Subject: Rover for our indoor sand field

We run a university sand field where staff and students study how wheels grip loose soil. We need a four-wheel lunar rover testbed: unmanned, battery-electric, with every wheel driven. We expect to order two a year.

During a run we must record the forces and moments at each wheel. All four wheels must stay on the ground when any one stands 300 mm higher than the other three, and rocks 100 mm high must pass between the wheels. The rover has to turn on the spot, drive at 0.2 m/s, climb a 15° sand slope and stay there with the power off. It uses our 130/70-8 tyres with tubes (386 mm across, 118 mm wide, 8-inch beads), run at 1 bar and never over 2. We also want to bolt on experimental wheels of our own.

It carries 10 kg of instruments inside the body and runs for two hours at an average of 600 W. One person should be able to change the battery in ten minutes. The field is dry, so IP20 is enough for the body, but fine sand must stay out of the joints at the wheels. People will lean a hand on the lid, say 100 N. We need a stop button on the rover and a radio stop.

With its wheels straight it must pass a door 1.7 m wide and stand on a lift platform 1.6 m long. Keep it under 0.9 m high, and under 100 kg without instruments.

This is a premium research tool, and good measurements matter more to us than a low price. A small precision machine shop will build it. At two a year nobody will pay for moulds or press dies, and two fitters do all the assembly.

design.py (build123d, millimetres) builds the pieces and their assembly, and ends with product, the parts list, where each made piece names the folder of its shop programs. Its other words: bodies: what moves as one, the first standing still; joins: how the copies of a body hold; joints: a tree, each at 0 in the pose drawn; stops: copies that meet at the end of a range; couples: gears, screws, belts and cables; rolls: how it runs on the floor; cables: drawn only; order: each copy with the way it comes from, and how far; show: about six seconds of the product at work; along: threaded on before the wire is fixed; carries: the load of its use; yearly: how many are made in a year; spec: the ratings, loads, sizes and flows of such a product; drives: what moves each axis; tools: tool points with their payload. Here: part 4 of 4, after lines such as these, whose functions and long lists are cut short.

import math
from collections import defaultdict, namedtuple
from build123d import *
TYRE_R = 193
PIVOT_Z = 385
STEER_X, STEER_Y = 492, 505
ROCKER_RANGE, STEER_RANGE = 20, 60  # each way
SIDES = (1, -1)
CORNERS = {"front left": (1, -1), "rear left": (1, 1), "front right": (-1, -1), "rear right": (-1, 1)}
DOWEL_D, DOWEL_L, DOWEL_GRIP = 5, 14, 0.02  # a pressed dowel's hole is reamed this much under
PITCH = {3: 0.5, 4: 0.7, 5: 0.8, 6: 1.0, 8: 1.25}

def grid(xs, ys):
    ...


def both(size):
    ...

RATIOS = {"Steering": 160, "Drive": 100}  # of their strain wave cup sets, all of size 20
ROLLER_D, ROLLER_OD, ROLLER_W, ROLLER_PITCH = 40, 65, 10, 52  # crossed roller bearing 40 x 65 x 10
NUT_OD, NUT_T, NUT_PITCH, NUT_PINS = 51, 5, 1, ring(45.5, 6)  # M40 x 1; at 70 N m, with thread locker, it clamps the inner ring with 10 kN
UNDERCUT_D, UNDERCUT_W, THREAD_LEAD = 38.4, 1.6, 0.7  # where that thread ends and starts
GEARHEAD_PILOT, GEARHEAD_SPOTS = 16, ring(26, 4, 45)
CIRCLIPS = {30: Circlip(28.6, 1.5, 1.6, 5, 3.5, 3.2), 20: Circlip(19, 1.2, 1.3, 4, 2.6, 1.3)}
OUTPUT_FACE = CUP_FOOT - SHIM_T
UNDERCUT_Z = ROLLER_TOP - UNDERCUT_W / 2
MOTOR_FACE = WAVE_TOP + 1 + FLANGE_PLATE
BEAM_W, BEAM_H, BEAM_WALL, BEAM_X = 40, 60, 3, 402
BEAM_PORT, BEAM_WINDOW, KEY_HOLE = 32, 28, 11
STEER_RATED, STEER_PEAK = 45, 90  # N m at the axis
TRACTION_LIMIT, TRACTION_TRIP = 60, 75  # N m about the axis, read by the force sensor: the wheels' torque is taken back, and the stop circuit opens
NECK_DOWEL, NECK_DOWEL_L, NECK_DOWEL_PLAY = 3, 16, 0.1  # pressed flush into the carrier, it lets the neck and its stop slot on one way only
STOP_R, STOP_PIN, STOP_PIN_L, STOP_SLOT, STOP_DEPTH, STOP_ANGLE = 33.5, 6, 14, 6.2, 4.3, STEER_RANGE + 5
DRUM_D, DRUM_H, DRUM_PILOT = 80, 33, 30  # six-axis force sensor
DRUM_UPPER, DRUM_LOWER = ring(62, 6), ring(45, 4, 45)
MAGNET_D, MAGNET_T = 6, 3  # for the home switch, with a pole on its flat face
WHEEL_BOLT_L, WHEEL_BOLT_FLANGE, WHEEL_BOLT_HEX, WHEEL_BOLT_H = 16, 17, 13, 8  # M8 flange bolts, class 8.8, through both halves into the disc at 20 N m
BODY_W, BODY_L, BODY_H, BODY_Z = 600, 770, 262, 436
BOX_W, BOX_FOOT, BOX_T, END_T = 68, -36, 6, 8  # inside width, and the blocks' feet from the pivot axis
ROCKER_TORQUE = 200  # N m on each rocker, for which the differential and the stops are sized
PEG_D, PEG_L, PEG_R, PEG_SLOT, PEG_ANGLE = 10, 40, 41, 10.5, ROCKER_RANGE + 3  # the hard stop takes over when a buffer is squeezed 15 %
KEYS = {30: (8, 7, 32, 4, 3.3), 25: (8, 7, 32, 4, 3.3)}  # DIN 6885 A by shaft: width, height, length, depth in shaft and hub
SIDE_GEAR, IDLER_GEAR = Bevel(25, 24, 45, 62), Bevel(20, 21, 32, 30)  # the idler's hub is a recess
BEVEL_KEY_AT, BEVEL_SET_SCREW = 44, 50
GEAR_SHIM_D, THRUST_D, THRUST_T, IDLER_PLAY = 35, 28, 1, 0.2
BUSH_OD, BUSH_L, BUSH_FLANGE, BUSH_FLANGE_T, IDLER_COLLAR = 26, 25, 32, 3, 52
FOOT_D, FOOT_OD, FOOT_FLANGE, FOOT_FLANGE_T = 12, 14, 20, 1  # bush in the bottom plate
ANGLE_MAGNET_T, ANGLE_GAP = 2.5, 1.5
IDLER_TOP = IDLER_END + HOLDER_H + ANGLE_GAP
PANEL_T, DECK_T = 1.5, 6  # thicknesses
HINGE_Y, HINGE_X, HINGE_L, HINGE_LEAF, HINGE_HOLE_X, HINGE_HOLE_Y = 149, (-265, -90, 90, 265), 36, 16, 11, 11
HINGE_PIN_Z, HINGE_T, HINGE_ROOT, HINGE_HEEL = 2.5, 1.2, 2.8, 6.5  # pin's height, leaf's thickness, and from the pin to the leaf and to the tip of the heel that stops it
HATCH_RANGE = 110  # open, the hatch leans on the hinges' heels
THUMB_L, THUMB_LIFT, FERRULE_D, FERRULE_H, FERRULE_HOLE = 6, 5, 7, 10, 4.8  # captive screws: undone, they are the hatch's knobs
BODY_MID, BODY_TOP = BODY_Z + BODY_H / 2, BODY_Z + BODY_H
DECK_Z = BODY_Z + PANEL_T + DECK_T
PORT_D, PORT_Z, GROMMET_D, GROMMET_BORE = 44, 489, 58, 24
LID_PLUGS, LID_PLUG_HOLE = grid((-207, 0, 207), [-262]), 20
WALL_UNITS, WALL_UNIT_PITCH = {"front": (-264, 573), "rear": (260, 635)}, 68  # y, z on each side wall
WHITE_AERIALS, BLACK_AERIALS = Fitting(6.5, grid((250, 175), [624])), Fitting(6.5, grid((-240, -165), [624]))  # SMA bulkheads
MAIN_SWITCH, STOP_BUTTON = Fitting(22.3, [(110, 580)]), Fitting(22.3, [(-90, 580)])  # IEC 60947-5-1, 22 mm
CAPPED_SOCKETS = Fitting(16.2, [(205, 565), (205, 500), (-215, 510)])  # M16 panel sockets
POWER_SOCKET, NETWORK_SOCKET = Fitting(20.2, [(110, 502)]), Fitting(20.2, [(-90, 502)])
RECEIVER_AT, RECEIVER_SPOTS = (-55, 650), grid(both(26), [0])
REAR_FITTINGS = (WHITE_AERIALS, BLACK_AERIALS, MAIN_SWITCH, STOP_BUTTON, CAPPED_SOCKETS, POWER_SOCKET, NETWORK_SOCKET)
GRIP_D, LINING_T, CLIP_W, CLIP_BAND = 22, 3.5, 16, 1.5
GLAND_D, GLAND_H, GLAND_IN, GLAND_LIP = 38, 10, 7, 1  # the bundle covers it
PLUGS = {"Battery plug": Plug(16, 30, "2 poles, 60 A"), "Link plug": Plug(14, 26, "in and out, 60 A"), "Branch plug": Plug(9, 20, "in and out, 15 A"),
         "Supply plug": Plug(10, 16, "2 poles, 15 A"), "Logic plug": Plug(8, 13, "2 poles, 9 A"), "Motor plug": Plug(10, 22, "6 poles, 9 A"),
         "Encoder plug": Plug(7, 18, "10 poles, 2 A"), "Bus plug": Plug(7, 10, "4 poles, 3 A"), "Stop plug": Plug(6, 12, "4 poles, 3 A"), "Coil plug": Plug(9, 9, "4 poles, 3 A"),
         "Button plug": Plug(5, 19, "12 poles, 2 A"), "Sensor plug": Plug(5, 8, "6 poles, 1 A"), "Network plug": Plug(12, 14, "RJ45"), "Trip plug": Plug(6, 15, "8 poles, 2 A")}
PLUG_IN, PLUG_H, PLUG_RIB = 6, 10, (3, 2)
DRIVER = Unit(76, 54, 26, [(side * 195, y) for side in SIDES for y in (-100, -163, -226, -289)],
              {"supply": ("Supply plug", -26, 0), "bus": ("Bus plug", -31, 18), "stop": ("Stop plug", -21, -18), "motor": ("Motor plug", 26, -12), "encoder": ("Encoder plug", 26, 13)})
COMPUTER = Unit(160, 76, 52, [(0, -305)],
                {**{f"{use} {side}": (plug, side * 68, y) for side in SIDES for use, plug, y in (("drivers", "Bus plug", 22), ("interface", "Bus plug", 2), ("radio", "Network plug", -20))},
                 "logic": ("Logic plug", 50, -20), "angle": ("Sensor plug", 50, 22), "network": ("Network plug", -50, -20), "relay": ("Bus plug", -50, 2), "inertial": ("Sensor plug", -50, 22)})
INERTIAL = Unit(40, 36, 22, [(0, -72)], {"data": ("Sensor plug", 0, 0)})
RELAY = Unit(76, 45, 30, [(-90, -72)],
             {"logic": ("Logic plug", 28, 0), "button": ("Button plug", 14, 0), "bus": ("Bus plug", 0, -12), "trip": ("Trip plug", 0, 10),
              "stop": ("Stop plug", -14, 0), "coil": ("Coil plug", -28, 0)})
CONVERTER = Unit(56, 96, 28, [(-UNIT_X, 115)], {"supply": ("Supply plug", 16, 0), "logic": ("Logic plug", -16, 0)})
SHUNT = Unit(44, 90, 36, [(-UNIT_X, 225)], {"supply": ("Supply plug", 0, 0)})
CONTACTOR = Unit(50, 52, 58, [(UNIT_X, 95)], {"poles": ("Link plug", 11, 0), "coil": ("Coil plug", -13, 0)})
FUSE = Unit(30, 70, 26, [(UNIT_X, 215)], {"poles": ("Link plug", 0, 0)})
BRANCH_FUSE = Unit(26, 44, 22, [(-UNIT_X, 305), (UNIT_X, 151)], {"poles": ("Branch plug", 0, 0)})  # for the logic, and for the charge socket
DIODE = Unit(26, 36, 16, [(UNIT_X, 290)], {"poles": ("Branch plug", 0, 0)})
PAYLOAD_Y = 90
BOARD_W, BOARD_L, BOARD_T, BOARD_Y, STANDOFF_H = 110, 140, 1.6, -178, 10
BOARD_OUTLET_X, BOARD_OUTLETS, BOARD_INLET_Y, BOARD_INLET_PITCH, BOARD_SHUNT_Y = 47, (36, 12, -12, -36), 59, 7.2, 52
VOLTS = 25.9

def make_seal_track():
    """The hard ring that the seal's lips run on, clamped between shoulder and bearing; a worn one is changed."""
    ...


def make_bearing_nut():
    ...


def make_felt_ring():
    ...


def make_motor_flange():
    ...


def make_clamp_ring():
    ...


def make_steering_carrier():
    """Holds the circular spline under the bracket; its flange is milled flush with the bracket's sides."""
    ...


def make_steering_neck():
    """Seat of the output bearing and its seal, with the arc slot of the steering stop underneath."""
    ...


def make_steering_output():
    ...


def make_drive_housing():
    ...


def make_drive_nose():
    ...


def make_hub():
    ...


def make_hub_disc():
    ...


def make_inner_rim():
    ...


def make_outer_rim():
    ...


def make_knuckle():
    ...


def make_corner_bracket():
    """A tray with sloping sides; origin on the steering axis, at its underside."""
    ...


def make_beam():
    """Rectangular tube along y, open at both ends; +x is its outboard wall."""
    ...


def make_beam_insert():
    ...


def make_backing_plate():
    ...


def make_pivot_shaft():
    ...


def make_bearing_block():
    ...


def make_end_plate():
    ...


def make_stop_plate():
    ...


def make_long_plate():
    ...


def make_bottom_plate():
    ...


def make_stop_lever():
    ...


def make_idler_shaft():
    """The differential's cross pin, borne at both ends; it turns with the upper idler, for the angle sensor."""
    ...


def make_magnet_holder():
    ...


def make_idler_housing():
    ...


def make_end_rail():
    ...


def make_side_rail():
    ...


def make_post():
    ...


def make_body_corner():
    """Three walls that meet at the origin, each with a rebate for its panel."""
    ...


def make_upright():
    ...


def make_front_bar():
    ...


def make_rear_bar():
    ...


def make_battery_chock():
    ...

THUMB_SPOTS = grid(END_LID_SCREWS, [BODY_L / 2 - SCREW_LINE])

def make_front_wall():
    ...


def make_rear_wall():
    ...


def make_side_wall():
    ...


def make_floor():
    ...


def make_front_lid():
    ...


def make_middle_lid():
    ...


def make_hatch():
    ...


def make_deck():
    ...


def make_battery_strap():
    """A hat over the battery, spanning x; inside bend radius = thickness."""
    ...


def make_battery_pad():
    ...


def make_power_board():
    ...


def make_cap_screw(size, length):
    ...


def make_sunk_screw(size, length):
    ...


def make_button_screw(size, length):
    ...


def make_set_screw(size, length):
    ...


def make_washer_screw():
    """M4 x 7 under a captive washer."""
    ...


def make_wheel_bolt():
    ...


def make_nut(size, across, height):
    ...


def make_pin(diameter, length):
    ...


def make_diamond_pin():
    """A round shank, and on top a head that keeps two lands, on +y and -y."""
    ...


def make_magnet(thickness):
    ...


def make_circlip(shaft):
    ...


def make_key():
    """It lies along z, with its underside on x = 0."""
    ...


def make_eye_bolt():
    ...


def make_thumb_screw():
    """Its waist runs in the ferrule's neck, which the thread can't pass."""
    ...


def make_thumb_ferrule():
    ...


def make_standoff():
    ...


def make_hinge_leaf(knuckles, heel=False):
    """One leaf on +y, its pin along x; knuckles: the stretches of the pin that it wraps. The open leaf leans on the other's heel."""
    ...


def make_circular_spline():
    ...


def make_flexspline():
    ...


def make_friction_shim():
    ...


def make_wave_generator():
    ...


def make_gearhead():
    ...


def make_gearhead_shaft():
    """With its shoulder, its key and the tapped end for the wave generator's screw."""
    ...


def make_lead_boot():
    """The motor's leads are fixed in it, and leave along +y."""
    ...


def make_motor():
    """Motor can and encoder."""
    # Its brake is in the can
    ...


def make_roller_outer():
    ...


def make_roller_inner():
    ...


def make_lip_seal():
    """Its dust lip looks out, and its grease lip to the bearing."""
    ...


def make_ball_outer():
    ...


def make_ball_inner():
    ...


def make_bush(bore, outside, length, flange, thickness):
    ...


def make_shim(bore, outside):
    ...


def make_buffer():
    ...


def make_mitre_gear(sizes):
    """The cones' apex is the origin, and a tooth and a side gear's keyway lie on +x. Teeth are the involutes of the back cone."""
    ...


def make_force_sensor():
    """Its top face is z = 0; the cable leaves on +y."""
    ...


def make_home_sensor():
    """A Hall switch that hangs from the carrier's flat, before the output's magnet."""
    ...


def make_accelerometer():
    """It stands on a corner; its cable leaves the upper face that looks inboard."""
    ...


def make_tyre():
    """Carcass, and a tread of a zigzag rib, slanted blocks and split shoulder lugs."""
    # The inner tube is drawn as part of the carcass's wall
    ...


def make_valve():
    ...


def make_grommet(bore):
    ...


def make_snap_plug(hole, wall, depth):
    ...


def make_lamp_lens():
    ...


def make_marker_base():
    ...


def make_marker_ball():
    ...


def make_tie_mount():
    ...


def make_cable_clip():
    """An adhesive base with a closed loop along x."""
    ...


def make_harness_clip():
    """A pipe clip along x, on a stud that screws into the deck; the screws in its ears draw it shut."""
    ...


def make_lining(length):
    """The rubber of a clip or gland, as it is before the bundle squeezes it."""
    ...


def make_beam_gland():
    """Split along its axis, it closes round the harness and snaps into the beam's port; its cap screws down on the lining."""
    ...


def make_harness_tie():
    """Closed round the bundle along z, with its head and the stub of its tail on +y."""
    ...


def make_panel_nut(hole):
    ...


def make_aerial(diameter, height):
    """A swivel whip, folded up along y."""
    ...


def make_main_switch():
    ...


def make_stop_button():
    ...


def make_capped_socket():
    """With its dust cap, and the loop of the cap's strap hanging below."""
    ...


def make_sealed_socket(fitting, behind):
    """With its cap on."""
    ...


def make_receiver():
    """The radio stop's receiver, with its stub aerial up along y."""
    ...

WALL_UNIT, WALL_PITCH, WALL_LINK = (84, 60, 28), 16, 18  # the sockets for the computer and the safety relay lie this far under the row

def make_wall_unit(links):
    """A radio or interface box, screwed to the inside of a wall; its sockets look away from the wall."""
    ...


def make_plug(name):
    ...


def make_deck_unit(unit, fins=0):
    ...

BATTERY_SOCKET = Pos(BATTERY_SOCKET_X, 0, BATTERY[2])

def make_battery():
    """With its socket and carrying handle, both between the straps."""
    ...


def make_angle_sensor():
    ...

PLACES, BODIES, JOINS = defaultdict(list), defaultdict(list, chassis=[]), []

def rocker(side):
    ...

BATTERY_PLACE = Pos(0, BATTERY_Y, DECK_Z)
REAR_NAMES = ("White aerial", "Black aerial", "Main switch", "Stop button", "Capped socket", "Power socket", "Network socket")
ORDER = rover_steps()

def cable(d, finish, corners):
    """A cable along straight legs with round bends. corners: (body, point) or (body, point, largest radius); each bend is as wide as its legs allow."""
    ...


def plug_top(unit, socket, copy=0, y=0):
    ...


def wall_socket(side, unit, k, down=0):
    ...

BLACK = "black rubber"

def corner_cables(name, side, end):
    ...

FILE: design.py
def wiring():
    """Inside the body, clear of the battery's way out and of the payload. An end is a point that looks up, or a point and the way that it looks."""
    def wire(d, finish, a, b, height, *between):
        """between: (x, y) at that height, or (x, y, z)."""
        ends = [[e[0], e[0] + Vector(e[1]) * 6 * d] if isinstance(e, tuple) else [e, Vector(e.X, e.Y, height)] for e in (a, b)]
        return cable(d, finish, [("chassis", p) for p in (*ends[0], *[(*point, height)[:3] for point in between], *ends[1][::-1])])

    def behind(fitting, depth, k=0, x=0):
        return Vector(fitting.spots[k][0] + x, BODY_L / 2 - depth, fitting.spots[k][1]), (0, -1, 0)

    def on_board(x, y):
        return Vector(x, BOARD_Y + y, DECK_Z + STANDOFF_H + BOARD_T)

    def on_battery(x, y):
        return (BATTERY_PLACE * BATTERY_SOCKET).position + Vector(x, y, PLUG_H)

    red, grey, yellow = "red plastic", "grey plastic", "yellow plastic"
    receiver = Vector(RECEIVER_AT[0], BODY_L / 2, RECEIVER_AT[1]), (0, -1, 0)
    motor_rail = [wire(6, red, on_battery(3, 8), plug_top(FUSE, "poles", y=-8), 655), wire(6, red, plug_top(FUSE, "poles", y=8), behind(MAIN_SWITCH, 45, x=6), 580, (210, 304)),
                  wire(6, red, behind(MAIN_SWITCH, 45), plug_top(CONTACTOR, "poles", y=6), 600, (198, 304)),
                  wire(6, red, plug_top(CONTACTOR, "poles", y=-6), on_board(-BOARD_INLET_PITCH / 2, BOARD_INLET_Y), 615, (225, 0)),
                  wire(6, BLACK, on_battery(3, -8), on_board(BOARD_INLET_PITCH / 2, BOARD_INLET_Y), 648, (200, 190), (200, 0)),
                  wire(6, red, plug_top(SHUNT, "supply"), on_board(-BOARD_OUTLET_X, BOARD_SHUNT_Y), 615, (-225, 0))]
    logic_rail = [wire(4, red, behind(MAIN_SWITCH, 45, x=-6), plug_top(BRANCH_FUSE, "poles", y=5), 550, (50, 312)), wire(4, red, plug_top(BRANCH_FUSE, "poles", y=-5), plug_top(CONVERTER, "supply", y=4), 530),
                  wire(4, BLACK, on_battery(-5, -10), plug_top(CONVERTER, "supply", y=-4), 640, (110, 143), (-200, 143)),
                  wire(4, grey, plug_top(CONVERTER, "logic", y=3), plug_top(COMPUTER, "logic"), 658, (-205, 0)), wire(4, grey, plug_top(CONVERTER, "logic", y=-3), plug_top(RELAY, "logic"), 606, (-200, 20))]
    stop_circuit = [wire(4, yellow, behind(STOP_BUTTON, 45), plug_top(RELAY, "button", y=-4), 626, (-195, 312, 600), (-195, 20)),
                    wire(4, yellow, receiver, plug_top(RELAY, "button", y=4), 633, (-195, 325), (-195, 20)),
                    wire(4, yellow, plug_top(RELAY, "coil"), plug_top(CONTACTOR, "coil"), 606, (195, 25)), wire(3, grey, plug_top(RELAY, "bus"), plug_top(COMPUTER, "relay"), 545)]
    charging = [wire(4, red, behind(POWER_SOCKET, 24, x=-4), plug_top(DIODE, "poles", y=5), 510, (200, 325)), wire(4, red, plug_top(DIODE, "poles", y=-5), plug_top(BRANCH_FUSE, "poles", 1, -5), 520, (250, 220)),
                wire(4, red, plug_top(BRANCH_FUSE, "poles", 1, 5), plug_top(FUSE, "poles"), 505), wire(4, BLACK, behind(POWER_SOCKET, 24, x=4), on_battery(-5, 10), 640, (165, 325, 540), (165, 312))]
    data = [wire(3, grey, plug_top(INERTIAL, "data"), plug_top(COMPUTER, "inertial"), 535), wire(3, grey, Vector(0, 0, PIVOT_Z + IDLER_TOP + 14), plug_top(COMPUTER, "angle"), 540),
            wire(4, grey, behind(NETWORK_SOCKET, 30), plug_top(COMPUTER, "network"), 648, (-200, 325, 540), (-205, 270), (-205, 0))]
    for k, (x, z) in enumerate(CAPPED_SOCKETS.spots):
        side = 1 if x > 0 else -1
        data.append(wire(3, grey, behind(CAPPED_SOCKETS, 20, k), (wall_socket(side, "rear", -k % 2 - 1), (-side, 0, 0)), 600, (side * 220, 300)))
    for side, aerials in zip(SIDES, (WHITE_AERIALS, BLACK_AERIALS)):
        inward, first = (-side, 0, 0), 0 if side > 0 else 4
        data += [wire(2.5, BLACK, behind(aerials, 10, k), (wall_socket(side, "rear", 2 - k), inward), 630, (side * (235 - 25 * k), 325 - 30 * k)) for k in (0, 1)]
        data += [wire(3, grey, (wall_socket(side, "rear", 0, WALL_LINK), inward), plug_top(COMPUTER, f"radio {side}"), 638, (side * 240, 0)),
                 wire(3, grey, (wall_socket(side, "front", 0, WALL_LINK), inward), plug_top(COMPUTER, f"interface {side}"), 545)]
        stop_circuit.append(wire(4, yellow, (wall_socket(side, "front", side, WALL_LINK), inward), plug_top(RELAY, "trip", y=3 * side), 595, (side * 200, -200)))
        bus, stop = plug_top(COMPUTER, f"drivers {side}"), plug_top(RELAY, "stop", y=3 * side)
        for k, back in zip(range(4), range(3, -1, -1)):
            motor_rail.append(wire(5, red, on_board(side * BOARD_OUTLET_X, BOARD_OUTLETS[k]), plug_top(DRIVER, "supply", first + k), 520))
            data.append(wire(4, grey, bus, plug_top(DRIVER, "bus", first + back, -2.5), 500 if k else 530))
            stop_circuit.append(wire(4, yellow, stop, plug_top(DRIVER, "stop", first + k, 3), 500 if k else 508))
            bus, stop = plug_top(DRIVER, "bus", first + back, 2.5), plug_top(DRIVER, "stop", first + k, -3)
    return motor_rail + logic_rail + stop_circuit + charging + data


# ================================================================ what is bought, and what is made
def thread(male, d, start, end, pitch=None):
    return {"male": male, "d": d, "pitch": pitch or PITCH[d], "from": [round(v, 3) for v in start], "to": [round(v, 3) for v in end]}


def tapped(d, spots, z0, z1):
    return [thread(False, d, (x, y, z0), (x, y, z1)) for x, y in spots]


def bought(name, material, finish, grams, threads=None, **more):
    return {"bought": name, "material": material, "finish": finish, "grams": grams, **({"threads": threads} if threads else {}), **more}


def made(name, material, finish, **more):
    return {"folder": name.lower().replace(" ", "_"), "material": material, "finish": finish, **more}


def geared_pieces(kind, rating, encoder, brake):
    reducer = f"strain wave reducer, cup component set 20, {RATIOS[kind]} to 1, {rating}, hub bored 8 with keyway"
    motor = f"planetary gear motor 32 mm, brushless, 24 V, 90 W, 5.8 to 1, 1380 rpm, 0.46 N m, {encoder}, spring-applied brake {brake} N m, fixed leads"
    return {f"{kind} circular spline": bought(reducer, "cast iron", "grey steel", 130), f"{kind} flexspline": bought(reducer, "alloy steel", "bright steel", 56),
            f"{kind} wave generator": bought(reducer, "bearing steel", "bright steel", 84),
            f"{kind} gearhead": bought(motor, "stainless steel 304", "stainless steel", 150, tapped(3, GEARHEAD_SPOTS, MOTOR_FACE, MOTOR_FACE + 6)),
            f"{kind} motor": bought(motor, "steel", "#6b675c metal", 320), f"{kind} lead boot": bought(motor, "PA6", "#b59a2a plastic", 2),
            f"{kind} gearhead shaft": bought(motor, "steel C45", "steel", 15, tapped(4, [(0, 0)], 0.5, 9.5))}


def panel_pieces():
    kinds = (("swivel aerial 2.4 GHz, SMA bulkhead, white", "white plastic", 18, 10), ("swivel aerial 5 GHz, SMA bulkhead, black", "black plastic", 24, 10),
             ("rotary battery switch 22 mm, 32 V 50 A", "dark grey plastic", 70, 45), ("emergency stop button 22 mm, twist release, 2 NC, 24 V 5 A", "#c0281e plastic", 55, 45),
             ("panel socket M16, 8 poles, with dust cap on a strap", "black plastic", 25, 20), ("sealed charge inlet 20 mm, 3 pins, keyed bayonet, 10 A, with cap", "black plastic", 35, 24),
             ("sealed RJ45 panel socket 20 mm, with cap", "black plastic", 30, 30))
    pieces = {}
    for name, fitting, (sold_as, finish, grams, behind) in zip(REAR_NAMES, REAR_FITTINGS, kinds):
        d = round(fitting.hole - 0.2, 1)
        pitch = 0.7 if d < 10 else 1
        pieces[name] = bought(sold_as, "PA6", finish, grams, [thread(True, d, (0, 0, 0), (0, 0, -behind), pitch)])
        pieces[f"Panel nut {d:.0f}"] = bought(f"panel nut {d:.0f} mm", "brass", "nickel", round(d * d / 80, 1), [thread(False, d, (0, 0, 0), (0, 0, 3), pitch)])
    return pieces


BAR, STRONG, SHEET, PROFILE = "aluminium 6061-T6", "aluminium 7075-T6", "aluminium 5052-H32", "aluminium 6063-T6"
BRIGHT, SATIN = "aluminium", "#c4c8c6 satin anodised aluminium"
SCREW_STANDARDS = {"Cap": "ISO4762", "Sunk": "ISO10642", "Button": "ISO7380", "Set": "ISO4026"}
ROLLER, BALL_BEARING = "crossed roller bearing 40 x 65 x 10, split outer ring, 10.6 kN", "sealed ball bearing 6906-2RS, 30 x 47 x 9"
MARKER, HINGE, LAMP = "tracking marker, ball 19 on an adhesive base", f"stainless stop hinge 36 x 32, opens {HATCH_RANGE} degrees", "snap-in LED lamp 24 V 0.5 W, for a 28 hole"
CLIP, GLAND = f"rubber-lined pipe clip {GRIP_D} on an M6 stud", f"split snap-in cable gland for a {BEAM_PORT} hole in a {BEAM_WALL} wall, lining {GRIP_D}, strain relief 150 N"
THUMB_SCREW = "self-clinching captive panel screw M3, high knurled knob"
JOURNAL_THREAD = [thread(True, ROLLER_D, (0, 0, OUTPUT_FACE), (0, 0, UNDERCUT_Z + UNDERCUT_W), NUT_PITCH)]
PIECES = {
    **{name: made(name, BAR, BRIGHT) for name in ("Corner bracket", "Steering carrier", "Steering neck", "Motor flange", "Knuckle", "Drive housing", "Drive nose",
                                                  "Bearing block", "Idler housing", "Magnet holder", "Body corner", "Deck")},
    **{name: made(name, STRONG, BRIGHT) for name in ("Hub disc", "Stop lever")},
    **{name: made(name, STRONG, BRIGHT, threads=JOURNAL_THREAD) for name in ("Steering output", "Hub")},
    "Bearing nut": made("Bearing nut", "stainless steel 303", "stainless steel", threads=[thread(False, ROLLER_D, (0, 0, 0), (0, 0, NUT_T), NUT_PITCH)]),
    "Seal track": made("Seal track", "stainless steel 420", "ground steel"),
    "Felt ring": made("Felt ring", "felt", "dark grey felt"),
    **{name: made(name, BAR, SATIN) for name in ("End plate", "Long plate", "Bottom plate")},
    **{name: made(name, SHEET, SATIN) for name in ("Front wall", "Rear wall", "Side wall", "Floor", "Front lid", "Middle lid", "Hatch", "Battery strap")},
    **{name: made(name, PROFILE, BRIGHT) for name in ("End rail", "Side rail", "Post", "Upright", "Front bar", "Rear bar", "Battery chock")},
    **{name: made(name, SHEET, BRIGHT) for name in ("Inner rim", "Outer rim")},
    **{name: made(name, "stainless steel 304", "stainless steel") for name in ("Clamp ring", "Beam insert", "Backing plate", "Stop plate")},
    **{name: made(name, "alloy steel 42CrMo4", "nickel") for name in ("Pivot shaft", "Idler shaft")},  # from bar that comes quenched and tempered
    "Beam": made("Beam", BAR, "#121216 black anodised aluminium"),
    "Battery pad": made("Battery pad", "foam", "black foam"),
    "Power board": made("Power board", "FR4", "green"),
    **geared_pieces("Steering", "52 N m, high-torque type", "battery-backed multi-turn absolute encoder", 0.15),
    **geared_pieces("Drive", "40 N m", "encoder", 0.1),
    "Friction shim": bought("diamond-coated friction shim for cup set 20", "steel", "grey steel", 0.8),
    # Cap screws are class 12.9 and sunk screws 10.9, zinc-flake coated; these, the set screws and the nuts of the eye bolts go in with medium thread locker.
    **{name: {"bought": f"{SCREW_STANDARDS[name.split()[0]]} {name.split()[-1]}", "finish": "stainless steel" if name.startswith("Button") else "zinc steel"}
       for name in PLACES if name.split()[0] in SCREW_STANDARDS},
    **panel_pieces(),
    "Wheel bolt": bought("hex flange bolt M8 x 16, class 8.8, black, ISO 4162", "steel, class 8.8", "blackened steel", 15, [thread(True, 8, (0, 0, -2.5), (0, 0, -WHEEL_BOLT_L))]),
    "Nut M6": {"bought": "ISO4032 M6"}, "Nut M3": {"bought": "ISO4032 M3"},
    "Dowel 5x14": {"bought": "ISO2338 5x14"}, "Magnet": {"bought": "MAGNET 6x3"},
    "Angle magnet": bought("disc magnet 6 x 2.5, N35H, magnetised across its diameter", "neodymium", "nickel", 0.5),
    "Neck dowel": bought("hardened dowel pin 3 m6 x 16, steel, ISO 8734", "hardened steel, 60 HRC", "ground steel", 0.9),
    "Diamond pin": bought("diamond locating pin 5 x 14, shank m6, head g6 and 5.5 long", "hardened steel, 60 HRC", "ground steel", 1.9),
    "Stop pin": bought("hardened dowel pin 6 m6 x 14, steel, ISO 8734", "hardened steel, 60 HRC", "ground steel", 3),
    "Washer screw": bought("button head screw M4 with captive washer 12 and locking patch", "steel", "zinc steel", 1.9, [thread(True, 4, (0, 0, 0), (0, 0, -7))]),
    **{f"Circlip {d}": bought(f"shaft circlip DIN 471 {d} x {c.thickness}, groove {c.root} x {c.groove}", "spring steel", "blackened spring steel", c.grams) for d, c in CIRCLIPS.items()},
    "Key 8x7": bought("parallel key DIN 6885 A 8 x 7 x 32", "steel C45", "steel", 13),
    "Stop peg": bought("hardened dowel pin 10 m6 x 40, steel, ISO 8734", "hardened steel, 60 HRC", "ground steel", 25),
    "Output bearing outer ring": bought(ROLLER, "bearing steel", "ground steel", 93), "Output bearing inner ring": bought(ROLLER, "bearing steel", "ground steel", 67),
    "Pivot bearing outer ring": bought(BALL_BEARING, "bearing steel", "ground steel", 27), "Pivot bearing inner ring": bought(BALL_BEARING, "bearing steel", "ground steel", 22),
    "Lip seal": bought("double lip seal SD 45 x 52 x 4", "rubber NBR", "black rubber", 4),
    "Idler bush": bought("flanged sintered bronze bush 20 x 26 x 25", "sintered bronze", "bronze", 42),
    "Foot bush": bought("PTFE-lined steel bush, bore 12, outside 14, 7 long with its flange of 20", "steel", "zinc steel", 3),
    "Thrust washer": bought("hardened thrust washer 20 x 28 x 1, from a set in steps of 0.1", "hardened steel, 60 HRC", "ground steel", 2),
    "Gear shim": bought("shim ring DIN 988 25 x 35 x 1, from a set in steps of 0.1", "steel", "bright steel", 3.7),
    "Side gear": bought("case-hardened mitre gear, module 3, 20 teeth, bore 25 with keyway", "case-hardening steel 16MnCr5", "blackened steel", 390,
                        [thread(False, 5, (SIDE_GEAR.bore / 2 + KEYS[SIDE_GEAR.bore][4], 0, BEVEL_SET_SCREW), (SIDE_GEAR.hub / 2, 0, BEVEL_SET_SCREW))]),
    "Idler gear": bought("case-hardened differential pinion, module 3, 20 teeth, ground bore 20", "case-hardening steel 16MnCr5", "blackened steel", 170),
    "Stop buffer": bought("rubber buffer 15 x 10 with M4 stud", "rubber NR", "black rubber", 5, [thread(True, 4, (0, 0, 0), (0, 0, -8))]),
    "Force sensor": bought("six-axis force sensor 80 x 33, 5000 N, 250 N m, 24 V, CAN", "stainless steel 304", "#57534a metal", 620, tapped(5, DRUM_LOWER, -DRUM_H, 10 - DRUM_H)),
    "Home sensor": bought("Hall home switch 24 V, flange mounted", "PBT-GF30", "black plastic", 12),
    "Accelerometer": bought("three-axis accelerometer 24 V, CAN, on an adhesive pad", "ABS", "black plastic", 45),
    "Angle sensor": bought("on-axis magnetic angle sensor 14 bit, 5 V", "aluminium", "dark grey plastic", 35),
    **{name: bought(f"keyed latching plug {width} x {length}, {duty}", "PA6", "green plastic", round(width * length / 55, 1)) for name, (width, length, duty) in PLUGS.items()},
    "Tyre": bought("pneumatic tyre 130/70-8 4PR with inner tube, run at 1 bar, 2 at most", "rubber NR", "#222226 black rubber", 2900),
    "Valve": bought("tyre valve with cap", "rubber EPDM", "black rubber", 8),
    "Eye bolt": bought("stainless eye bolt M6", "stainless steel 304", "stainless steel", 28, [thread(True, 6, (0, 0, 0), (0, 0, -13))]),
    "Thumb screw": bought(THUMB_SCREW, "stainless steel 304", "stainless steel", 6, [thread(True, 3, (0, 0, 0), (0, 0, -THUMB_L))]),
    "Thumb screw ferrule": bought(THUMB_SCREW, "stainless steel 304", "stainless steel", 2.5),

    "Standoff": bought("hexagon standoff M3 x 10, male and female", "brass", "nickel", 2, [thread(True, 3, (0, 0, 0), (0, 0, 1 - DECK_T)), *tapped(3, [(0, 0)], STANDOFF_H, STANDOFF_H - 6)]),
    "Hinge outer leaf": bought(HINGE, "stainless steel 304", "stainless steel", 8), "Hinge inner leaf": bought(HINGE, "stainless steel 304", "stainless steel", 7),
    "Marker base": bought(MARKER, "ABS", "black plastic", 1), "Marker ball": bought(MARKER, "ABS", "light grey plastic", 3),
    "Lamp bezel": bought(LAMP, "PA6", "black plastic", 4), "Lamp lens": bought(LAMP, "PC", "white plastic", 1),
    "Grommet": bought("rubber grommet 44 x 24 x 1.5", "rubber EPDM", "black rubber", 14), "Blind grommet": bought("blind rubber grommet 44 x 1.5", "rubber EPDM", "black rubber", 16),
    "Hole plug": bought("snap-in hole plug 20", "LDPE", "black plastic", 1.5),
    "Tie mount": bought("adhesive cable tie mount 13 x 13", "PA6", "white plastic", 0.5), "Cable clip": bought("adhesive cable tie mount with its tie", "PA6", "black plastic", 1),
    "Battery": bought("lithium-ion battery 25.9 V 50 Ah, 60 A, with protection, thermistor and handle", "ABS", "dark blue plastic", 9500),
    "Servo driver": bought("brushless servo driver 10 to 50 V, 8 A, 15 A peak, CAN, two-channel safe torque off, brake output, 24 V inputs for logic and brake", "aluminium", "black anodised aluminium", 180),
    "Computer": bought("fanless real-time computer and logger 24 V 30 W, CAN", "aluminium", "dark grey paint", 950),
    "Inertial unit": bought("inertial measuring unit 5 V 0.5 W", "aluminium", "orange paint", 55),
    "Safety relay": bought("two-channel safety relay 24 V, four pairs of inputs, monitored manual reset and contactor feedback, 4 contacts 6 A, CAN", "PA6", "yellow plastic", 150),
    "Converter": bought("DC converter 18 to 36 V in, 24 V 150 W out", "aluminium", "aluminium", 300),
    "Shunt regulator": bought("shunt regulator 30 V, 300 W peak", "aluminium", "black anodised aluminium", 240),
    "Contactor": bought("DC contactor 48 V 100 A with precharge and mirror contact, coil 24 V", "PBT-GF30", "black plastic", 330),
    "Main fuse": bought("fuse holder with 50 A 32 V fuse", "PBT-GF30", "black plastic", 70),
    "Branch fuse": bought("fuse holder with 10 A 32 V fuse", "PBT-GF30", "black plastic", 25),
    "Charge diode": bought("ideal diode module 60 V 15 A", "aluminium", "black anodised aluminium", 30),
    "Harness clip": bought(CLIP, "steel", "zinc steel", 36, [thread(True, 6, (0, 0, 0), (0, 0, 0.5 - DECK_T))]), "Clip lining": bought(CLIP, "rubber EPDM", "black rubber", 5),
    "Beam gland": bought(GLAND, "PA6", "black plastic", 7), "Gland lining": bought(GLAND, "rubber EPDM", "black rubber", 3),
    "Harness tie": bought("black UV-stable nylon cable tie, 3.6 wide, 180 N", "PA6", "black plastic", 0.7, flexible=True),
    "Stop receiver": bought("radio stop receiver 24 V, two stop contacts and a reset contact", "aluminium", "dark grey paint", 130, tapped(3, RECEIVER_SPOTS, 0, 6)),
    "Sensor interface": bought(f"sensor interface, CAN and digital in and out, two limit contacts set to {TRACTION_TRIP} N m, 24 V", "aluminium", "dark grey paint", 170, tapped(3, grid(both(WALL_UNIT_PITCH / 2), [0]), 0, 6)),
    "Radio": bought("radio modem with two aerial ports, 24 V 5 W", "aluminium", "blue paint", 160, tapped(3, grid(both(WALL_UNIT_PITCH / 2), [0]), 0, 6)),
}


def hinge(name, on, moves, point, axis, **more):
    return {"name": name, "type": "hinge", "on": on, "moves": moves, "at": point, "axis": axis, **more}


PIVOT = [0, 0, PIVOT_Z]
JOINTS = [hinge("rocker", "chassis", rocker(1), PIVOT, [1, 0, 0], range=list(both(ROCKER_RANGE)), holds_by="load"),
          hinge("idler", "chassis", "idler", PIVOT, [0, 0, 1], range=list(both(ROCKER_RANGE))),
          hinge("lower idler", "idler", "lower idler", PIVOT, [0, 0, 1], range=list(both(2 * ROCKER_RANGE))),
          hinge("right rocker", "chassis", rocker(-1), PIVOT, [1, 0, 0], range=list(both(ROCKER_RANGE)))]
UNDONE = {f"thumb screw {number}": 360 * THUMB_LIFT / PITCH[3] for number in range(1, len(THUMB_SPOTS) + 1)}
JOINTS.append(hinge("hatch", "chassis", "hatch", [0, HINGE_Y, BODY_TOP + HINGE_PIN_Z], [1, 0, 0], range=[0, HATCH_RANGE], after=UNDONE, holds_by="hand"))
JOINTS += [{"name": name, "type": "screw", "on": "hatch", "moves": name, "at": [x, y, BODY_TOP], "axis": [0, 0, 1], "pitch": PITCH[3], "range": [0, turn]}
           for (name, turn), (x, y) in zip(UNDONE.items(), THUMB_SPOTS)]
# The lower idler turns against the cross pin that carries it, so twice as far. It meshes with both side gears; one mesh is listed
COUPLES = [{"follows": "idler", "drive": "rocker", "ratio": -1, "between": ["Idler gear-1", "Side gear-1"]},
           {"follows": "lower idler", "drive": "rocker", "ratio": 2, "between": ["Idler gear-2", "Side gear-1"]},
           {"follows": "right rocker", "drive": "idler", "ratio": 1, "between": ["Side gear-2", "Idler gear-1"]}]
DRIVES = []
for number, (corner, (x_sign, y_sign)) in enumerate(CORNERS.items(), 1):
    centre = [x_sign * STEER_X, y_sign * STEER_Y, TYRE_R]
    JOINTS += [hinge(f"{corner} steering", rocker(x_sign), f"{corner} knuckle", centre, [0, 0, 1], range=list(both(STEER_RANGE))),
               hinge(f"{corner} steering rotor", rocker(x_sign), f"{corner} steering rotor", centre, [0, 0, 1]),
               hinge(f"{corner} wheel", f"{corner} knuckle", f"{corner} wheel", centre, [1, 0, 0]),
               hinge(f"{corner} drive rotor", f"{corner} knuckle", f"{corner} drive rotor", centre, [1, 0, 0])]
    # Wheel: the gearing gives 32 N m and 13.8 rpm; the driver limits it to 25 and 45 N m, whose pull at the tyre puts 27 and 49 N m on the steering. Its brake holds 58 N m.
    # Steering: the gearing gives 48 N m and 52 degrees a second, and its brake holds 139 N m; its set bears 64 N m on average, 120 at peaks and 191 in a blow.
    # A wheel that the other three push against a rock would put 81 N m on its steering at their rated torque, and 120 to 135 when they slip. So the computer takes their torque back
    # until no force sensor reads over TRACTION_LIMIT, and after 3 s over STEER_RATED. At TRACTION_TRIP the sensor interface stops the rover without the computer, and the brake holds the corner.
    for kind, axis_name, rated, peak, speed in (("Steering", "steering", STEER_RATED, STEER_PEAK, 30), ("Drive", "wheel", 25, 45, 60)):
        COUPLES.append({"follows": f"{corner} {kind.lower()} rotor", "drive": f"{corner} {axis_name}", "ratio": -RATIOS[kind],
                        "between": [f"{kind} wave generator-{number}", f"{kind} flexspline-{number}"], "unit": True})
        DRIVES.append({"joint": f"{corner} {axis_name}", "by": [f"{kind} gearhead-{number}", f"{kind} gearhead shaft-{number}"], "rated": rated, "peak": peak, "speed": speed, "brake": True})
SPOT_TURN, RUN = round(math.degrees(math.atan2(STEER_Y, STEER_X))), 900


def steered(angle):
    """All four wheels set along the circle about the rover's middle."""
    return {f"{corner} steering": side * end * angle for corner, (side, end) in CORNERS.items()}


def copies(name, piece):
    return [place * piece for place in PLACES[name]]


if __name__ == "__main__":
    assembly = Compound(children=[
        *copies("Deck", make_deck()),  # Deck
        *copies("Idler shaft", make_idler_shaft()),  # Idler shaft
        *copies("Idler gear", make_mitre_gear(IDLER_GEAR)),  # Idler gear
        *copies("Circlip 20", make_circlip(20)),  # Circlip 20
        *copies("Thrust washer", make_shim(IDLER_GEAR.bore, THRUST_D)),  # Thrust washer
        *copies("Magnet holder", make_magnet_holder()),  # Magnet holder
        *copies("Angle magnet", make_magnet(ANGLE_MAGNET_T)),  # Angle magnet
        *copies("Idler housing", make_idler_housing()),  # Idler housing
        *copies("Idler bush", make_bush(IDLER_GEAR.bore, BUSH_OD, BUSH_L, BUSH_FLANGE, BUSH_FLANGE_T)),  # Idler bush
        *copies("Angle sensor", make_angle_sensor()),  # Angle sensor
        *copies("Cap screw M3x8", make_cap_screw(3, 8)),  # Cap screw M3x8
        *copies("Cap screw M4x10", make_cap_screw(4, 10)),  # Cap screw M4x10
        *copies("Floor", make_floor()),  # Floor
        *copies("Bottom plate", make_bottom_plate()),  # Bottom plate
        *copies("Foot bush", make_bush(FOOT_D, FOOT_OD, BOX_T + FOOT_FLANGE_T, FOOT_FLANGE, FOOT_FLANGE_T)),  # Foot bush
        *copies("Beam", make_beam()),  # Beam
        *copies("Beam insert", make_beam_insert()),  # Beam insert
        *copies("Nut M6", make_nut(6, 10, 5.2)),  # Nut M6
        *copies("Eye bolt", make_eye_bolt()),  # Eye bolt
        *copies("Pivot shaft", make_pivot_shaft()),  # Pivot shaft
        *copies("Cap screw M6x20", make_cap_screw(6, 20)),  # Cap screw M6x20
        *copies("Bearing block", make_bearing_block()),  # Bearing block
        *copies("Pivot bearing outer ring", make_ball_outer()),  # Pivot bearing outer ring
        *copies("Pivot bearing inner ring", make_ball_inner()),  # Pivot bearing inner ring
        *copies("End plate", make_end_plate()),  # End plate
        *copies("Sunk screw M5x20", make_sunk_screw(5, 20)),  # Sunk screw M5x20
        *copies("Circlip 30", make_circlip(30)),  # Circlip 30
        *copies("Key 8x7", make_key()),  # Key 8x7
        *copies("Stop lever", make_stop_lever()),  # Stop lever
        *copies("Stop peg", make_pin(PEG_D, PEG_L)),  # Stop peg
        *copies("Stop buffer", make_buffer()),  # Stop buffer
        *copies("Set screw M5x6", make_set_screw(5, 6)),  # Set screw M5x6
        *copies("Stop plate", make_stop_plate()),  # Stop plate
        *copies("Gear shim", make_shim(SIDE_GEAR.bore, GEAR_SHIM_D)),  # Gear shim
        *copies("Side gear", make_mitre_gear(SIDE_GEAR)),  # Side gear
        *copies("Cap screw M5x16", make_cap_screw(5, 16)),  # Cap screw M5x16
        *copies("Sunk screw M4x12", make_sunk_screw(4, 12)),  # Sunk screw M4x12
        *copies("Long plate", make_long_plate()),  # Long plate
        *copies("Steering neck", make_steering_neck()),  # Steering neck
        *copies("Lip seal", make_lip_seal()),  # Lip seal
        *copies("Output bearing outer ring", make_roller_outer()),  # Output bearing outer ring
        *copies("Output bearing inner ring", make_roller_inner()),  # Output bearing inner ring
        *copies("Steering output", make_steering_output()),  # Steering output
        *copies("Stop pin", make_pin(STOP_PIN, STOP_PIN_L)),  # Stop pin
        *copies("Dowel 5x14", make_pin(DOWEL_D, DOWEL_L)),  # Dowel 5x14
        *copies("Magnet", make_magnet(MAGNET_T)),  # Magnet
        *copies("Seal track", make_seal_track()),  # Seal track
        *copies("Felt ring", make_felt_ring()),  # Felt ring
        *copies("Bearing nut", make_bearing_nut()),  # Bearing nut
        *copies("Steering carrier", make_steering_carrier()),  # Steering carrier
        *copies("Diamond pin", make_diamond_pin()),  # Diamond pin
        *copies("Neck dowel", make_pin(NECK_DOWEL, NECK_DOWEL_L)),  # Neck dowel
        *copies("Cap screw M3x16", make_cap_screw(3, 16)),  # Cap screw M3x16
        *copies("Steering gearhead", make_gearhead()),  # Steering gearhead
        *copies("Steering motor", make_motor()),  # Steering motor
        *copies("Steering lead boot", make_lead_boot()),  # Steering lead boot
        *copies("Steering gearhead shaft", make_gearhead_shaft()),  # Steering gearhead shaft
        *copies("Motor flange", make_motor_flange()),  # Motor flange
        *copies("Sunk screw M3x8", make_sunk_screw(3, 8)),  # Sunk screw M3x8
        *copies("Steering wave generator", make_wave_generator()),  # Steering wave generator
        *copies("Washer screw", make_washer_screw()),  # Washer screw
        *copies("Friction shim", make_friction_shim()),  # Friction shim
        *copies("Steering flexspline", make_flexspline()),  # Steering flexspline
        *copies("Clamp ring", make_clamp_ring()),  # Clamp ring
        *copies("Cap screw M3x12", make_cap_screw(3, 12)),  # Cap screw M3x12
        *copies("Steering circular spline", make_circular_spline()),  # Steering circular spline
        *copies("Force sensor", make_force_sensor()),  # Force sensor
        *copies("Knuckle", make_knuckle()),  # Knuckle
        *copies("Cap screw M5x25", make_cap_screw(5, 25)),  # Cap screw M5x25
        *copies("Drive nose", make_drive_nose()),  # Drive nose
        *copies("Hub", make_hub()),  # Hub
        *copies("Drive housing", make_drive_housing()),  # Drive housing
        *copies("Cap screw M4x25", make_cap_screw(4, 25)),  # Cap screw M4x25
        *copies("Drive gearhead", make_gearhead()),  # Drive gearhead
        *copies("Drive motor", make_motor()),  # Drive motor
        *copies("Drive lead boot", make_lead_boot()),  # Drive lead boot
        *copies("Drive gearhead shaft", make_gearhead_shaft()),  # Drive gearhead shaft
        *copies("Drive wave generator", make_wave_generator()),  # Drive wave generator
        *copies("Drive flexspline", make_flexspline()),  # Drive flexspline
        *copies("Drive circular spline", make_circular_spline()),  # Drive circular spline
        *copies("Corner bracket", make_corner_bracket()),  # Corner bracket
        *copies("Home sensor", make_home_sensor()),  # Home sensor
        *copies("Cable clip", make_cable_clip()),  # Cable clip
        *copies("Tie mount", make_tie_mount()),  # Tie mount
        *copies("Marker base", make_marker_base()),  # Marker base
        *copies("Marker ball", make_marker_ball()),  # Marker ball
        *copies("Backing plate", make_backing_plate()),  # Backing plate
        *copies("Sunk screw M3x6", make_sunk_screw(3, 6)),  # Sunk screw M3x6
        *copies("Cap screw M6x16", make_cap_screw(6, 16)),  # Cap screw M6x16
        *copies("Accelerometer", make_accelerometer()),  # Accelerometer
        *copies("Lamp bezel", make_snap_plug(BEAM_WINDOW, BEAM_WALL, 7)),  # Lamp bezel
        *copies("Lamp lens", make_lamp_lens()),  # Lamp lens
        *copies("Body corner", make_body_corner()),  # Body corner
        *copies("Side rail", make_side_rail()),  # Side rail
        *copies("End rail", make_end_rail()),  # End rail
        *copies("Button screw M3x6", make_button_screw(3, 6)),  # Button screw M3x6
        *copies("Harness clip", make_harness_clip()),  # Harness clip
        *copies("Clip lining", make_lining(CLIP_W)),  # Clip lining
        *copies("Beam gland", make_beam_gland()),  # Beam gland
        *copies("Gland lining", make_lining(GLAND_H - GLAND_LIP)),  # Gland lining
        *copies("Harness tie", make_harness_tie()),  # Harness tie
        *copies("Servo driver", make_deck_unit(DRIVER, 5)),  # Servo driver
        *copies("Computer", make_deck_unit(COMPUTER, 13)),  # Computer
        *copies("Inertial unit", make_deck_unit(INERTIAL)),  # Inertial unit
        *copies("Safety relay", make_deck_unit(RELAY)),  # Safety relay
        *copies("Converter", make_deck_unit(CONVERTER, 2)),  # Converter
        *copies("Shunt regulator", make_deck_unit(SHUNT)),  # Shunt regulator
        *copies("Contactor", make_deck_unit(CONTACTOR)),  # Contactor
        *copies("Main fuse", make_deck_unit(FUSE)),  # Main fuse
        *copies("Branch fuse", make_deck_unit(BRANCH_FUSE)),  # Branch fuse
        *copies("Charge diode", make_deck_unit(DIODE)),  # Charge diode
        *copies("Standoff", make_standoff()),  # Standoff
        *copies("Power board", make_power_board()),  # Power board
        *copies("Battery chock", make_battery_chock()),  # Battery chock
        *copies("Cap screw M4x8", make_cap_screw(4, 8)),  # Cap screw M4x8
        *copies("Battery", make_battery()),  # Battery
        *copies("Battery strap", make_battery_strap()),  # Battery strap
        *copies("Battery pad", make_battery_pad()),  # Battery pad
        *copies("Battery plug", make_plug("Battery plug")),  # Battery plug
        *copies("Link plug", make_plug("Link plug")),  # Link plug
        *copies("Branch plug", make_plug("Branch plug")),  # Branch plug
        *copies("Supply plug", make_plug("Supply plug")),  # Supply plug
        *copies("Logic plug", make_plug("Logic plug")),  # Logic plug
        *copies("Motor plug", make_plug("Motor plug")),  # Motor plug
        *copies("Encoder plug", make_plug("Encoder plug")),  # Encoder plug
        *copies("Bus plug", make_plug("Bus plug")),  # Bus plug
        *copies("Stop plug", make_plug("Stop plug")),  # Stop plug
        *copies("Coil plug", make_plug("Coil plug")),  # Coil plug
        *copies("Button plug", make_plug("Button plug")),  # Button plug
        *copies("Sensor plug", make_plug("Sensor plug")),  # Sensor plug
        *copies("Network plug", make_plug("Network plug")),  # Network plug
        *copies("Trip plug", make_plug("Trip plug")),  # Trip plug
        *copies("Post", make_post()),  # Post
        *copies("Front bar", make_front_bar()),  # Front bar
        *copies("Upright", make_upright()),  # Upright
        *copies("Rear bar", make_rear_bar()),  # Rear bar
        *copies("Side wall", make_side_wall()),  # Side wall
        *copies("Grommet", make_grommet(GROMMET_BORE)),  # Grommet
        *copies("Sensor interface", make_wall_unit(2)),  # Sensor interface
        *copies("Radio", make_wall_unit(1)),  # Radio
        *copies("Front wall", make_front_wall()),  # Front wall
        *copies("Blind grommet", make_grommet(0)),  # Blind grommet
        *copies("Rear wall", make_rear_wall()),  # Rear wall
        *copies("White aerial", make_aerial(9, 111)),  # White aerial
        *copies("Panel nut 6", make_panel_nut(WHITE_AERIALS.hole)),  # Panel nut 6
        *copies("Black aerial", make_aerial(13, 132)),  # Black aerial
        *copies("Main switch", make_main_switch()),  # Main switch
        *copies("Panel nut 22", make_panel_nut(MAIN_SWITCH.hole)),  # Panel nut 22
        *copies("Stop button", make_stop_button()),  # Stop button
        *copies("Capped socket", make_capped_socket()),  # Capped socket
        *copies("Panel nut 16", make_panel_nut(CAPPED_SOCKETS.hole)),  # Panel nut 16
        *copies("Power socket", make_sealed_socket(POWER_SOCKET, 24)),  # Power socket
        *copies("Network socket", make_sealed_socket(NETWORK_SOCKET, 30)),  # Network socket
        *copies("Panel nut 20", make_panel_nut(POWER_SOCKET.hole)),  # Panel nut 20
        *copies("Stop receiver", make_receiver()),  # Stop receiver
        *copies("Front lid", make_front_lid()),  # Front lid
        *copies("Middle lid", make_middle_lid()),  # Middle lid
        *copies("Hatch", make_hatch()),  # Hatch
        *copies("Hinge outer leaf", make_hinge_leaf([(-18, -6.1), (6.1, 18)])),  # Hinge outer leaf
        *copies("Hinge inner leaf", make_hinge_leaf([(-6, 6)], heel=True)),  # Hinge inner leaf
        *copies("Nut M3", make_nut(3, 5.5, 2.4)),  # Nut M3
        *copies("Thumb screw ferrule", make_thumb_ferrule()),  # Thumb screw ferrule
        *copies("Thumb screw", make_thumb_screw()),  # Thumb screw
        *copies("Hole plug", make_snap_plug(LID_PLUG_HOLE, PANEL_T, 6)),  # Hole plug
        *copies("Outer rim", make_outer_rim()),  # Outer rim
        *copies("Valve", make_valve()),  # Valve
        *copies("Tyre", make_tyre()),  # Tyre
        *copies("Inner rim", make_inner_rim()),  # Inner rim
        *copies("Hub disc", make_hub_disc()),  # Hub disc
        *copies("Cap screw M6x30", make_cap_screw(6, 30)),  # Cap screw M6x30
        *copies("Wheel bolt", make_wheel_bolt()),  # Wheel bolt
    ])

product = {
    "name": "Four-wheel testbed",
    "yearly": 2,
    "pieces": PIECES,
    "bodies": dict(BODIES),
    "joins": JOINS,
    "joints": JOINTS,
    # The buffers land at the end of the range; 3 degrees on, each peg meets the end of its slot and takes the load.
    "stops": [{"joint": "rocker", "at": ROCKER_RANGE, "between": ["Stop buffer-2", "Long plate-2"]},
              {"joint": "rocker", "at": -ROCKER_RANGE, "between": ["Stop buffer-1", "Long plate-1"]},
              {"joint": "hatch", "at": HATCH_RANGE, "between": ["Hinge outer leaf-1", "Hinge inner leaf-1"]}],
    "couples": COUPLES,
    "drives": DRIVES,
    "rolls": {"along": [0, -1, 0], "wheels": [[f"{corner} wheel", f"Tyre-{number}"] for number, corner in enumerate(CORNERS, 1)]},
    # There is no arm: the payload is instruments, screwed to the deck's eight spare M6 holes
    "tools": [{"on": "Deck-1", "at": [0, PAYLOAD_Y, BODY_MID], "payload_kg": 10}],
    "carries": [{"on": ["Deck-1"], "newtons": 100}],
    # Battery rail, 25.9 V, 50 A fuse: battery > main fuse > main switch > contactor > power board; the return runs from the board to the battery.
    # Charging, 29.4 V, 8 A: inlet > diode > 10 A fuse > main fuse > battery, and a return of its own; the diode keeps the inlet's pins dead.
    # Motor rail, 25.9 V, 24 A at rated load, 47 A peak: power board > a 10 A fuse each > eight servo drivers, and a 15 A fuse > shunt regulator.
    # Logic rail, 24 V, 5 A: main switch > 10 A fuse > converter > safety relay and computer. The computer's cables feed the radios, sensor interfaces, inertial unit and angle sensor,
    # and a CAN chain through each row of drivers feeds their logic and encoders, which so stay awake in a stop.
    # Stop circuit, 24 V: both contacts of the button and both of the radio receiver > safety relay > contactor coil (0.3 A), and a chain through each row of drivers with the two channels
    # of their safe torque off and the supply of all eight brakes (1.2 A). A stop so closes the brakes at once, whatever the motor rail holds, and is reported to the computer by CAN.
    # Traction trip, 24 V: each sensor interface watches the steering moment of its side's two force sensors, and opens two contacts at TRACTION_TRIP > a cable of its own > safety relay.
    # A stop stays latched until it is reset from the radio handset, and only if the contactor's mirror contact shows that it had opened.
    # Wheel motors (3.5 A, 6.3 A peak) and steering motors (4.2 A, 8.5 A peak): a phase lead, with the brake's pair, and an encoder lead each, through beam, gland, grommet and clip to their plugs at the driver.
    # A steering encoder knows its angle at power-up; the home switch only sets its zero when the corner is built.
    # Force sensors, home switches, the accelerometer and the lamp: from the sensor interface on their side's wall, the same way.
    # Cables to drivers, shunt regulator, relay, computer and sensors hold both leads.
    # The sleeves that guard the branches where they leave the beams, and the board's plugs, are not drawn
    "cables": [c for corner, signs in CORNERS.items() for c in corner_cables(corner, *signs)] + wiring(),
    "order": ORDER,
    "show": [{"move": {"roll": RUN}, "seconds": 1.8},
             {"move": steered(SPOT_TURN), "seconds": 1.4},
             {"move": steered(0), "seconds": 1.4},
             {"move": {"roll": 0}, "seconds": 1.8}],
    "spec": {"grams": 85000, "volts": VOLTS, "watts": 600, "run_hours": 2, "ip": 20, "loads": [{"joint": "rocker", "newton_metres": ROCKER_TORQUE}]},
}
